**Background**

Physics laboratories that trap atoms or ions, test sources or transfer specimens need a small spherical ultra-high-vacuum chamber. Many instruments must look at one point from a short distance. The chamber is sold bare; the laboratory adds flanges, gaskets, bolts and a pump.

**Goals**

- Five CF40 ports: four level and 90° apart, giving two crossed lines of sight, and one below.
- Five CF16 ports that look down at the same centre, one of them vertically.
- All ten ports usable at once.
- Opposite level port faces at most 80 mm apart; CF16 faces at most 80 mm from the centre.
- Clear space at the centre at least 55 mm across; clear apertures at least 34 mm (CF40) and 14 mm (CF16).
- Apparatus can be fixed inside, at any angle about a CF40 port's axis, without trapping gas.
- At least four outside fixing points for brackets or heaters, usable with every port occupied.

**Constraints**

- Volume: 100 a year.
- Mass: at most 1.5 kg bare, since the chamber may hang from one flange.
- Ports seal to ISO 3669 with flat copper gaskets 2.0 mm thick.
- CF40 flanges are 70 mm across and 12.7 mm thick, with six bolts on a 58.7 mm circle. Users stock 1/4-28 bolts, 7/8 inch long, tightened to at most 16 N m.
- CF16 flanges are 34 mm across and 7.5 mm thick, with six bolts on a 27.0 mm circle. Users stock 8-32 bolts, 1/2 inch long, tightened to 3 N m.
- Washers are 0.8 mm thick. A bolt fitted without one must not bottom.
- Pressure: 1e-11 mbar inside after baking, with a 60 l/s pump; 1 bar outside. Helium leak below 1e-10 mbar l/s.
- Bake: 150 °C for 24 hours, repeatedly; the bare chamber must also bear 450 °C.
- Indoor use, vented with dry nitrogen.

**Design reasoning**

## What loads the chamber

Air pressure is the small load. On a CF40 blank it acts inside the 41.9 mm seal: π/4 × 41.9² × 0.1 N/mm² = about 140 N. The bolts pull far harder. At 16 N m, a 1/4 inch bolt gives 16 / (0.2 × 0.00635) = 12.6 kN, and six of them surround each large port. So threads, seals and the metal between holes decide the design.

The leak limit suits the pressure target: 1e-10 mbar l/s into a 60 l/s pump adds 1.7e-12 mbar.

## Bringing the large ports close

I could weld ten standard flanges to a thin ball. Neighbouring 70 mm flanges at right angles then need their backs at least 35 mm from the centre. With 12.7 mm of thickness their faces lie at 47.7 mm, or 95 mm across opposite ports. The limit is 80, and ten welds add ten possible leaks.

Cutting the seals straight into one solid body removes that thickness. The faces can then lie just beyond the 35 mm flange radius. I put them at 35.3 mm, or 70.6 mm across. The corners of two neighbouring flanges then clear each other by 0.3 × √2 = 0.4 mm.

The cavity is a 66 mm sphere. The inner edge of a bolt hole's floor lies √(26.6² + 22.3²) = 34.7 mm from the centre, which leaves 1.7 mm to the vacuum. A cavity of 70 mm would open those holes.

## Bolt holes that pass each other

If neighbouring large ports had the same bolt pattern, holes 29.35 mm off each axis would meet inside the metal. I turn neighbouring patterns by 30°, so the holes pass.

The holes are drilled 13 mm deep with a flat floor. A 118° drill point would reach 1.65 mm further and come within 0.6 mm of the next port's inner groove; the flat floor leaves 2.25 mm.

Full thread runs 9.8 mm deep. A 7/8 inch bolt enters 22.2 − 12.7 = 9.5 mm without its washer, so it does not bottom. With the washer it enters 8.7 mm, of which the countersink takes 0.4 mm. Taking three quarters of the thread cylinder as shear area, π × 6.35 × 8.3 × 0.75 = 124 mm², the stress is about 101 MPa.

In the angled CF16 ports the full thread is 5.9 mm deep, and a 1/2 inch bolt enters 5.2 mm without its washer.

## Five small ports above

The obvious place for the four leaning ports is on the cube's diagonals, 54.7° from vertical. There, the ends of the large ports' bolt holes lie 7.8 mm from the diagonal. A small bore has a radius of 8.1 mm, so it would cut into them.

I lean the ports 30.5° instead, above the corners. This angle has little freedom. At 28° the room for a leaning flange would cut to within 0.2 mm of the vertical port's bore; at 30.5° it leaves 2.5 mm. The web between these bores at the cavity wall is about 1.1 mm, with vacuum on both sides.

The vertical port needs a neck, 33.8 mm across, to hold its threads. The leaning flanges could clear that neck on raised bosses, with faces about 62 mm from the centre. Four such bosses add about 0.26 kg and bring the chamber to 1.58 kg, over the limit. I cut scallops into the neck instead. Each is 34.8 mm across, 0.4 mm a side clear of its flange.

The leaning faces lie 50.4 mm from the centre on a dome of 53.2 mm radius, which gives each a flat 34.1 mm across, clipped by about 1.3 mm at its lower edge by the spot face of a bracket hole. On the 49.5 mm ball used below, such a flat would lie at 46.5 mm, and the scallop would leave only 0.5 mm of wall at the neck's bore. The dome and the ball share a centre and never meet, so a cylindrical band 82.5 mm across joins them.

The neck ends at 70.5 mm. The scallops leave its side at 63.0 mm, so the 7.4 mm of full thread stays in whole metal. Twelve holes let a six-bolt flange turn in 30° steps. Eight of them open into the scallops, on the air side.

## Seals in the body itself

Each port has a knife edge 0.65 mm under its face, with a 20° flank running out to the gasket's recess wall. When the flange faces close, the two tips stand 1.3 mm apart, so each sinks (2.0 − 1.3) / 2 = 0.35 mm into the copper. The recess wall stops the copper from spreading.

The material is stainless steel 316LN. It bears the 450 °C bake and is hard enough to cut copper repeatedly; aluminium would soften. Plain 316L would have a shear yield of only about 87 MPa at 150 °C, and the large threads see 101 MPa. The bar is electroslag-remelted and cross-forged, because long inclusions could leak through a 1.7 mm wall. I ask for at least 170 HB so that the knife edges last.

## Holding apparatus and brackets

Blind tapped holes in the cavity would trap gas. Each 38.1 mm bore instead has two open grooves, 1.2 mm wide and 1 mm deep. A slit clamp can spread against their walls at any angle.

Eight 1/4-28 holes lie on the cube's diagonals. The upper four enter the band 35° off square, so they get flat spot faces 12.7 mm across.

## Making a hundred a year

No die or mould pays at this volume, and casting pores would leak. The body is cut from bar 101.6 mm across.

1. A lathe turns the ball and band, and hollows the cavity through the bottom port. The tool enters at 38.1 mm and reaches out to 66 mm, which asks for a cavity without inside corners.
2. The dome and neck are turned as one profile, with a 5 mm fillet at the neck's root.
3. A mill cuts the large ports, one set-up each.
4. A five-axis mill cuts the small ports and corner holes in one set-up, with the body bolted to a pedestal by its bottom port.
5. The outside and cavity are polished.
6. The knife edges are ground last, each about its own port's axis. Handling cannot nick them earlier, and the grinding marks run round the seal, not across it.
7. The body is degreased, pickled, rinsed and leak-tested with nine blanks and the leak detector on the tenth port.

## Order of assembly

The chamber has one piece and no bought parts. The user fits clamps and apparatus through the large ports, then closes the leaning ports, the neck and finally the large ports. Pump-down, leak test and bake follow.

## Check against the brief

- **Ports:** met. Five CF40 and five CF16 look at one centre, in the directions asked.
- **All ports at once:** met with narrow washers. Large flanges clear each other by 0.4 mm, leaning flanges by 4.4 mm, and large from leaning by about 6 mm.
- **Face distances:** met, 70.6 mm across the level ports and 70.5 mm at the furthest small port, each against 80 mm.
- **Clear space and apertures:** met, 66 mm, 38.1 mm and 16.25 mm against 55, 34 and 14 mm.
- **Inside fixing:** grooves provided; clamp grip to be tested.
- **Outside fixing:** met by the four lower holes, where the large flanges stay 8.6 mm from the screw's axis. A bracket there sits on the curved ball. At the upper four, a leaning flange's edge comes within about 5 mm of the screw's axis, so a bracket has little room.
- **Mass:** met, 1.32 kg against 1.5 kg.
- **Bolts not bottoming:** met, 9.5 mm in 9.8 and 5.2 mm in 5.9.
- **Bolt torque through a bake:** not yet shown. In 316LN the large threads see 101 MPa against 107, but that rests on an assumed friction factor of 0.2, and at 0.19 nothing is left. In 316L the 101 MPa would compare with a shear yield of about 0.58 × 200 = 116 MPa at room temperature, and heat lowers that. At 150 °C about 0.58 × 150 = 87 MPa would be left, too little for the large threads. The small threads see 3.6 kN / 42 mm² = about 86 MPa. The bar is therefore 316LN, ordered with a yield of at least 185 MPa at 150 °C, which gives 0.58 × 185 = 107 MPa; it costs more and is slower to cut. The pull of the users' bolts at 16 N m must be measured, and a bar of higher yield ordered if it passes 13.3 kN. Before release a chamber cut from the chosen bar must keep its threads and leak rate at full torque through repeated 150 °C bakes.
- **Seals:** the faces are drawn to ISO 3669, with inch threads, for 2.0 mm copper gaskets; the leak test must show that they seal.
- **Pressure, leak and both bakes:** to be tested.
- **Indoor use and dry nitrogen:** met, as neither attacks 316LN.
- **Volume:** 100 a year suits machining from bar.

Some places are tight. About 1.25 mm of metal separates a large port's thread run-out from the next port's recess, and an estimated 1.15 mm separates the closest two holes. The strength of both webs under full bolt pull has still to be worked out before release. Washers on the leaning ports must be narrow: one 7.7 mm across clears the scallop by 0.05 mm when centred, while a 9.5 mm one catches it. Scallops for wide washers would thin the neck's wall from 2.5 to 1.7 mm. Finally, a damaged knife edge cannot be replaced alone, because it belongs to the whole body.

design.py (build123d, millimetres) builds the pieces and their assembly, and ends with product, the parts list, where each made piece names the folder of its shop programs. Its other words: order: each copy with the way it comes from, and how far; yearly: how many are made in a year; spec: the ratings, loads, sizes and flows of such a product; fills: oil, gas, sand, potting or vacuum in a vessel, not drawn.

FILE: design.py
"""Ten-port spherical UHV chamber: five CF40 and five CF16 ports in one piece of 316LN."""

from collections import namedtuple
from math import atan, cos, degrees, radians, sin, sqrt, tan

from build123d import *


MATERIAL = "stainless steel 316LN"
# For leak-tight walls, lasting knife edges and threads that hold through a bake
BAR_QUALITY = "electroslag remelted, cross-forged, 170 HB or more, yield 185 MPa or more at 150 °C"

# Turned form. The origin is the centre of the cavity, at which all ports look.
BALL_R = 49.5
BAND_D = 82.5
DOME_R = 53.2
NECK_D = 33.8
NECK_TOP = 70.5
NECK_FILLET = 5
NECK_CHAMFER = 0.4
SHOULDER_FILLET = 0.8  # between band and dome
CAVITY_R = 33

# Tapped holes: major diameter, pitch, tap drill, countersink, depth of full thread and of drill, drill's point angle.
# A 7/8 inch bolt enters 8.7 through a CF40 flange and a washer of 0.8, and 9.5 without the washer.
# A 1/2 inch bolt enters 5.2 at most through a CF16 flange.
Thread = namedtuple("Thread", "d pitch drill sink full drill_depth point")
UNF_1_4 = Thread(6.35, 0.907, 5.5, 7.2, 9.8, 13, 180)  # 1/4-28 UNF; a flat floor spares the next port
UNC_8 = Thread(4.17, 0.794, 3.45, 4.5, 5.9, 8.7, 118)  # 8-32 UNC
NECK_THREAD = UNC_8._replace(full=7.4, drill_depth=14.2)  # eight open into the scallops
CORNER_THREAD = UNF_1_4._replace(full=8.5, drill_depth=11.7, point=118)
TAP_LEAD = 2  # pitches that a bottoming tap runs past the full thread

# CF faces to ISO 3669, tapped in inch sizes in place of M6 and M4.
# Diameters of bore, knife tip, gasket recess and bolt circle
Flange = namedtuple("Flange", "bore tip recess circle")
CF40 = Flange(38.1, 41.9, 48.3, 58.7)
CF16 = Flange(16.25, 18.3, 21.4, 27)
TIP_DEPTH = 0.65
FLOOR_DEPTH = 1.2
FLANK_ANGLE = 20
LEAD_IN = 0.2  # chamfer for the gasket
BOLTS = 6
NECK_BOLTS = 12

# Places of the ports
LARGE_FACE = 35.3
ANGLED_FACE = 50.4
ANGLED_TILT = 30.5
SCALLOP_D = 34.8  # room for a CF16 flange of 34 and its narrow washers, NAS620-8, 7.7 across
EDGE_BREAK = 0.3  # round each large face

# Grooves in the large bores, for the clamps that carry apparatus
GROOVE_D = 40.1
GROOVE_WIDTH = 1.2
GROOVE_MIDDLES = (3.55, 6.1)  # under the face

# Accessory holes on the diagonals of the cube
CORNERS = (45, 135, 225, 315)
DIAGONAL = degrees(atan(sqrt(2)))
SPOT_FACE = 48.8
SPOT_D = 12.7


def facing(azimuth, tilt, distance):
    """A face at that distance from the centre, leaning from the top; its x axis is level."""
    a, t = radians(azimuth), radians(tilt)
    out = Vector(sin(t) * cos(a), sin(t) * sin(a), cos(t))
    return Plane(out * distance, x_dir=(-sin(a), cos(a), 0), z_dir=out)


# The x axis of a port points at its first bolt. Neighbouring large bolt circles
# are turned against each other, so that their holes pass inside the metal.
SIDE_PORTS = [
    Plane((LARGE_FACE, 0, 0), x_dir=(0, 1, 0), z_dir=(1, 0, 0)),
    Plane((0, LARGE_FACE, 0), x_dir=(0, 0, 1), z_dir=(0, 1, 0)),
    Plane((-LARGE_FACE, 0, 0), x_dir=(0, 1, 0), z_dir=(-1, 0, 0)),
    Plane((0, -LARGE_FACE, 0), x_dir=(0, 0, 1), z_dir=(0, -1, 0)),
]
BOTTOM_PORT = Plane((0, 0, -LARGE_FACE), x_dir=(1, 0, 0), z_dir=(0, 0, -1))
LARGE_PORTS = [*SIDE_PORTS, BOTTOM_PORT]
ANGLED_PORTS = [facing(corner, ANGLED_TILT, ANGLED_FACE) for corner in CORNERS]
TOP_PORT = facing(0, 0, NECK_TOP)
SMALL_PORTS = [*ANGLED_PORTS, TOP_PORT]
UPPER_CORNERS = [facing(corner, DIAGONAL, SPOT_FACE) for corner in CORNERS]
LOWER_CORNERS = [facing(corner, 180 - DIAGONAL, BALL_R) for corner in CORNERS]


def bore_length(flange, port):
    """From a port's face to just inside the cavity."""
    return port.origin.length - sqrt(CAVITY_R ** 2 - (flange.bore / 2) ** 2) + 0.5


def flank_depth(flange, radius):
    """How far the knife's flank lies under the face at that radius."""
    return TIP_DEPTH + (radius - flange.tip / 2) * tan(radians(FLANK_ANGLE))


def tap_depth(thread):
    return round(thread.full + TAP_LEAD * thread.pitch, 1)


def turned_outline():
    """Half the section of the outside: ball, band, dome and neck."""
    with BuildSketch() as outline:
        Circle(DOME_R)
        Rectangle(BAND_D / 2, DOME_R, align=Align.MIN, mode=Mode.INTERSECT)
        Circle(BALL_R)
        Rectangle(NECK_D / 2, NECK_TOP, align=Align.MIN)
        with Locations((0, -LARGE_FACE)):
            Rectangle(DOME_R, LARGE_FACE + NECK_TOP, align=Align.MIN, mode=Mode.INTERSECT)
        root = (NECK_D / 2, DOME_R)
        fillet(outline.vertices().sort_by_distance(root)[0], NECK_FILLET)
        shoulder = (BAND_D / 2, DOME_R)
        fillet(outline.vertices().sort_by_distance(shoulder)[0], SHOULDER_FILLET)
        rim = (NECK_D / 2, NECK_TOP)
        chamfer(outline.vertices().sort_by_distance(rim)[0], NECK_CHAMFER)
    return outline.sketch


def port_room(flange, port, grooves):
    """What a port takes away under its face: gasket recess, knife edge, bore and grooves."""
    bore, tip, wall = flange.bore / 2, flange.tip / 2, flange.recess / 2
    length, foot = bore_length(flange, port), flank_depth(flange, wall)
    with BuildPart() as room:
        with BuildSketch(Plane.XZ) as section:
            Polygon((0, 0), (0, -length), (bore, -length), (bore, -FLOOR_DEPTH), (tip, -FLOOR_DEPTH),
                    (tip, -TIP_DEPTH), (wall, -foot), (wall, -LEAD_IN), (wall + LEAD_IN, 0), align=None)
            for middle in grooves:
                with Locations((0, -middle)):
                    Rectangle(GROOVE_D / 2, GROOVE_WIDTH, align=(Align.MIN, Align.CENTER))
        revolve(axis=Axis.Z)
    return room.part


def tapped_hole(thread):
    """A blind hole: countersink, thread with its run-out, tap drill and its point."""
    sink, major, core = thread.sink / 2, thread.d / 2, thread.drill / 2
    tapped, point = tap_depth(thread), thread.drill_depth + core / tan(radians(thread.point / 2))
    with BuildPart() as hole:
        with BuildSketch(Plane.XZ):
            Polygon((0, 0), (0, -point), (core, -thread.drill_depth), (core, -tapped),
                    (major, -thread.full), (major, major - sink), (sink, 0), align=None)
        revolve(axis=Axis.Z)
    return hole.part


def make_body():
    with BuildPart() as body:
        with BuildSketch(Plane.XZ):
            add(turned_outline())
        revolve(axis=Axis.Z)
        Sphere(CAVITY_R, mode=Mode.SUBTRACT)

        # Side flats, and the broken edges of the five large faces
        for port in SIDE_PORTS:
            split(bisect_by=port, keep=Keep.BOTTOM)
        flats = body.faces().filter_by(GeomType.PLANE).sort_by(SortBy.AREA)[-len(LARGE_PORTS):]
        chamfer(flats.edges(), EDGE_BREAK)

        # Angled faces with their scallops, spot faces
        for faces, d in ((ANGLED_PORTS, SCALLOP_D), (UPPER_CORNERS, SPOT_D)):
            with BuildSketch(*faces):
                Circle(d / 2)
            extrude(amount=d, mode=Mode.SUBTRACT)

        # Ports with their bolt circles
        for ports, flange, grooves, thread, bolts in (
            (LARGE_PORTS, CF40, GROOVE_MIDDLES, UNF_1_4, BOLTS),
            (ANGLED_PORTS, CF16, (), UNC_8, BOLTS),
            ([TOP_PORT], CF16, (), NECK_THREAD, NECK_BOLTS),
        ):
            room, hole = port_room(flange, ports[0], grooves), tapped_hole(thread)
            with Locations(*ports):
                add(room, mode=Mode.SUBTRACT)
                with PolarLocations(flange.circle / 2, bolts):
                    add(hole, mode=Mode.SUBTRACT)

        # Accessory holes
        with Locations(*UPPER_CORNERS, *LOWER_CORNERS):
            add(tapped_hole(CORNER_THREAD), mode=Mode.SUBTRACT)
    return body.part


STANDING = Location((0, 0, LARGE_FACE))  # on its bottom port

if __name__ == "__main__":
    assembly = Compound(children=[
        STANDING * make_body(),  # Body-1
    ])


def mate(name, port):
    return ["Body-1", name, list(port.origin + STANDING.position), list(port.z_dir)]


product = {
    "name": "Ten-port spherical UHV chamber",
    "yearly": 100,
    # One finish is given, though the flange faces stay satin, as ground or milled
    "pieces": {"Body": {"folder": "body", "material": MATERIAL, "finish": "polished stainless steel"}},
    "fills": [{"in": "Body-1", "of": "vacuum", "litres": 0.21}],
    "order": [{"put": ["Body-1"]}],
    "spec": {
        "mates": [*(mate("CF40 flange", port) for port in LARGE_PORTS),
                  *(mate("CF16 flange", port) for port in SMALL_PORTS)],
        "vacuum": ["Body-1"],
        "mbar": 1e-11,  # baked, with the user's copper gaskets and a pump of 60 l/s or more
        "bake_c": 450,  # the limit of the bare body; a usual bake is 150
        "size": [2 * LARGE_FACE, 2 * LARGE_FACE, LARGE_FACE + NECK_TOP],
        "grams": 1320,
    },
}
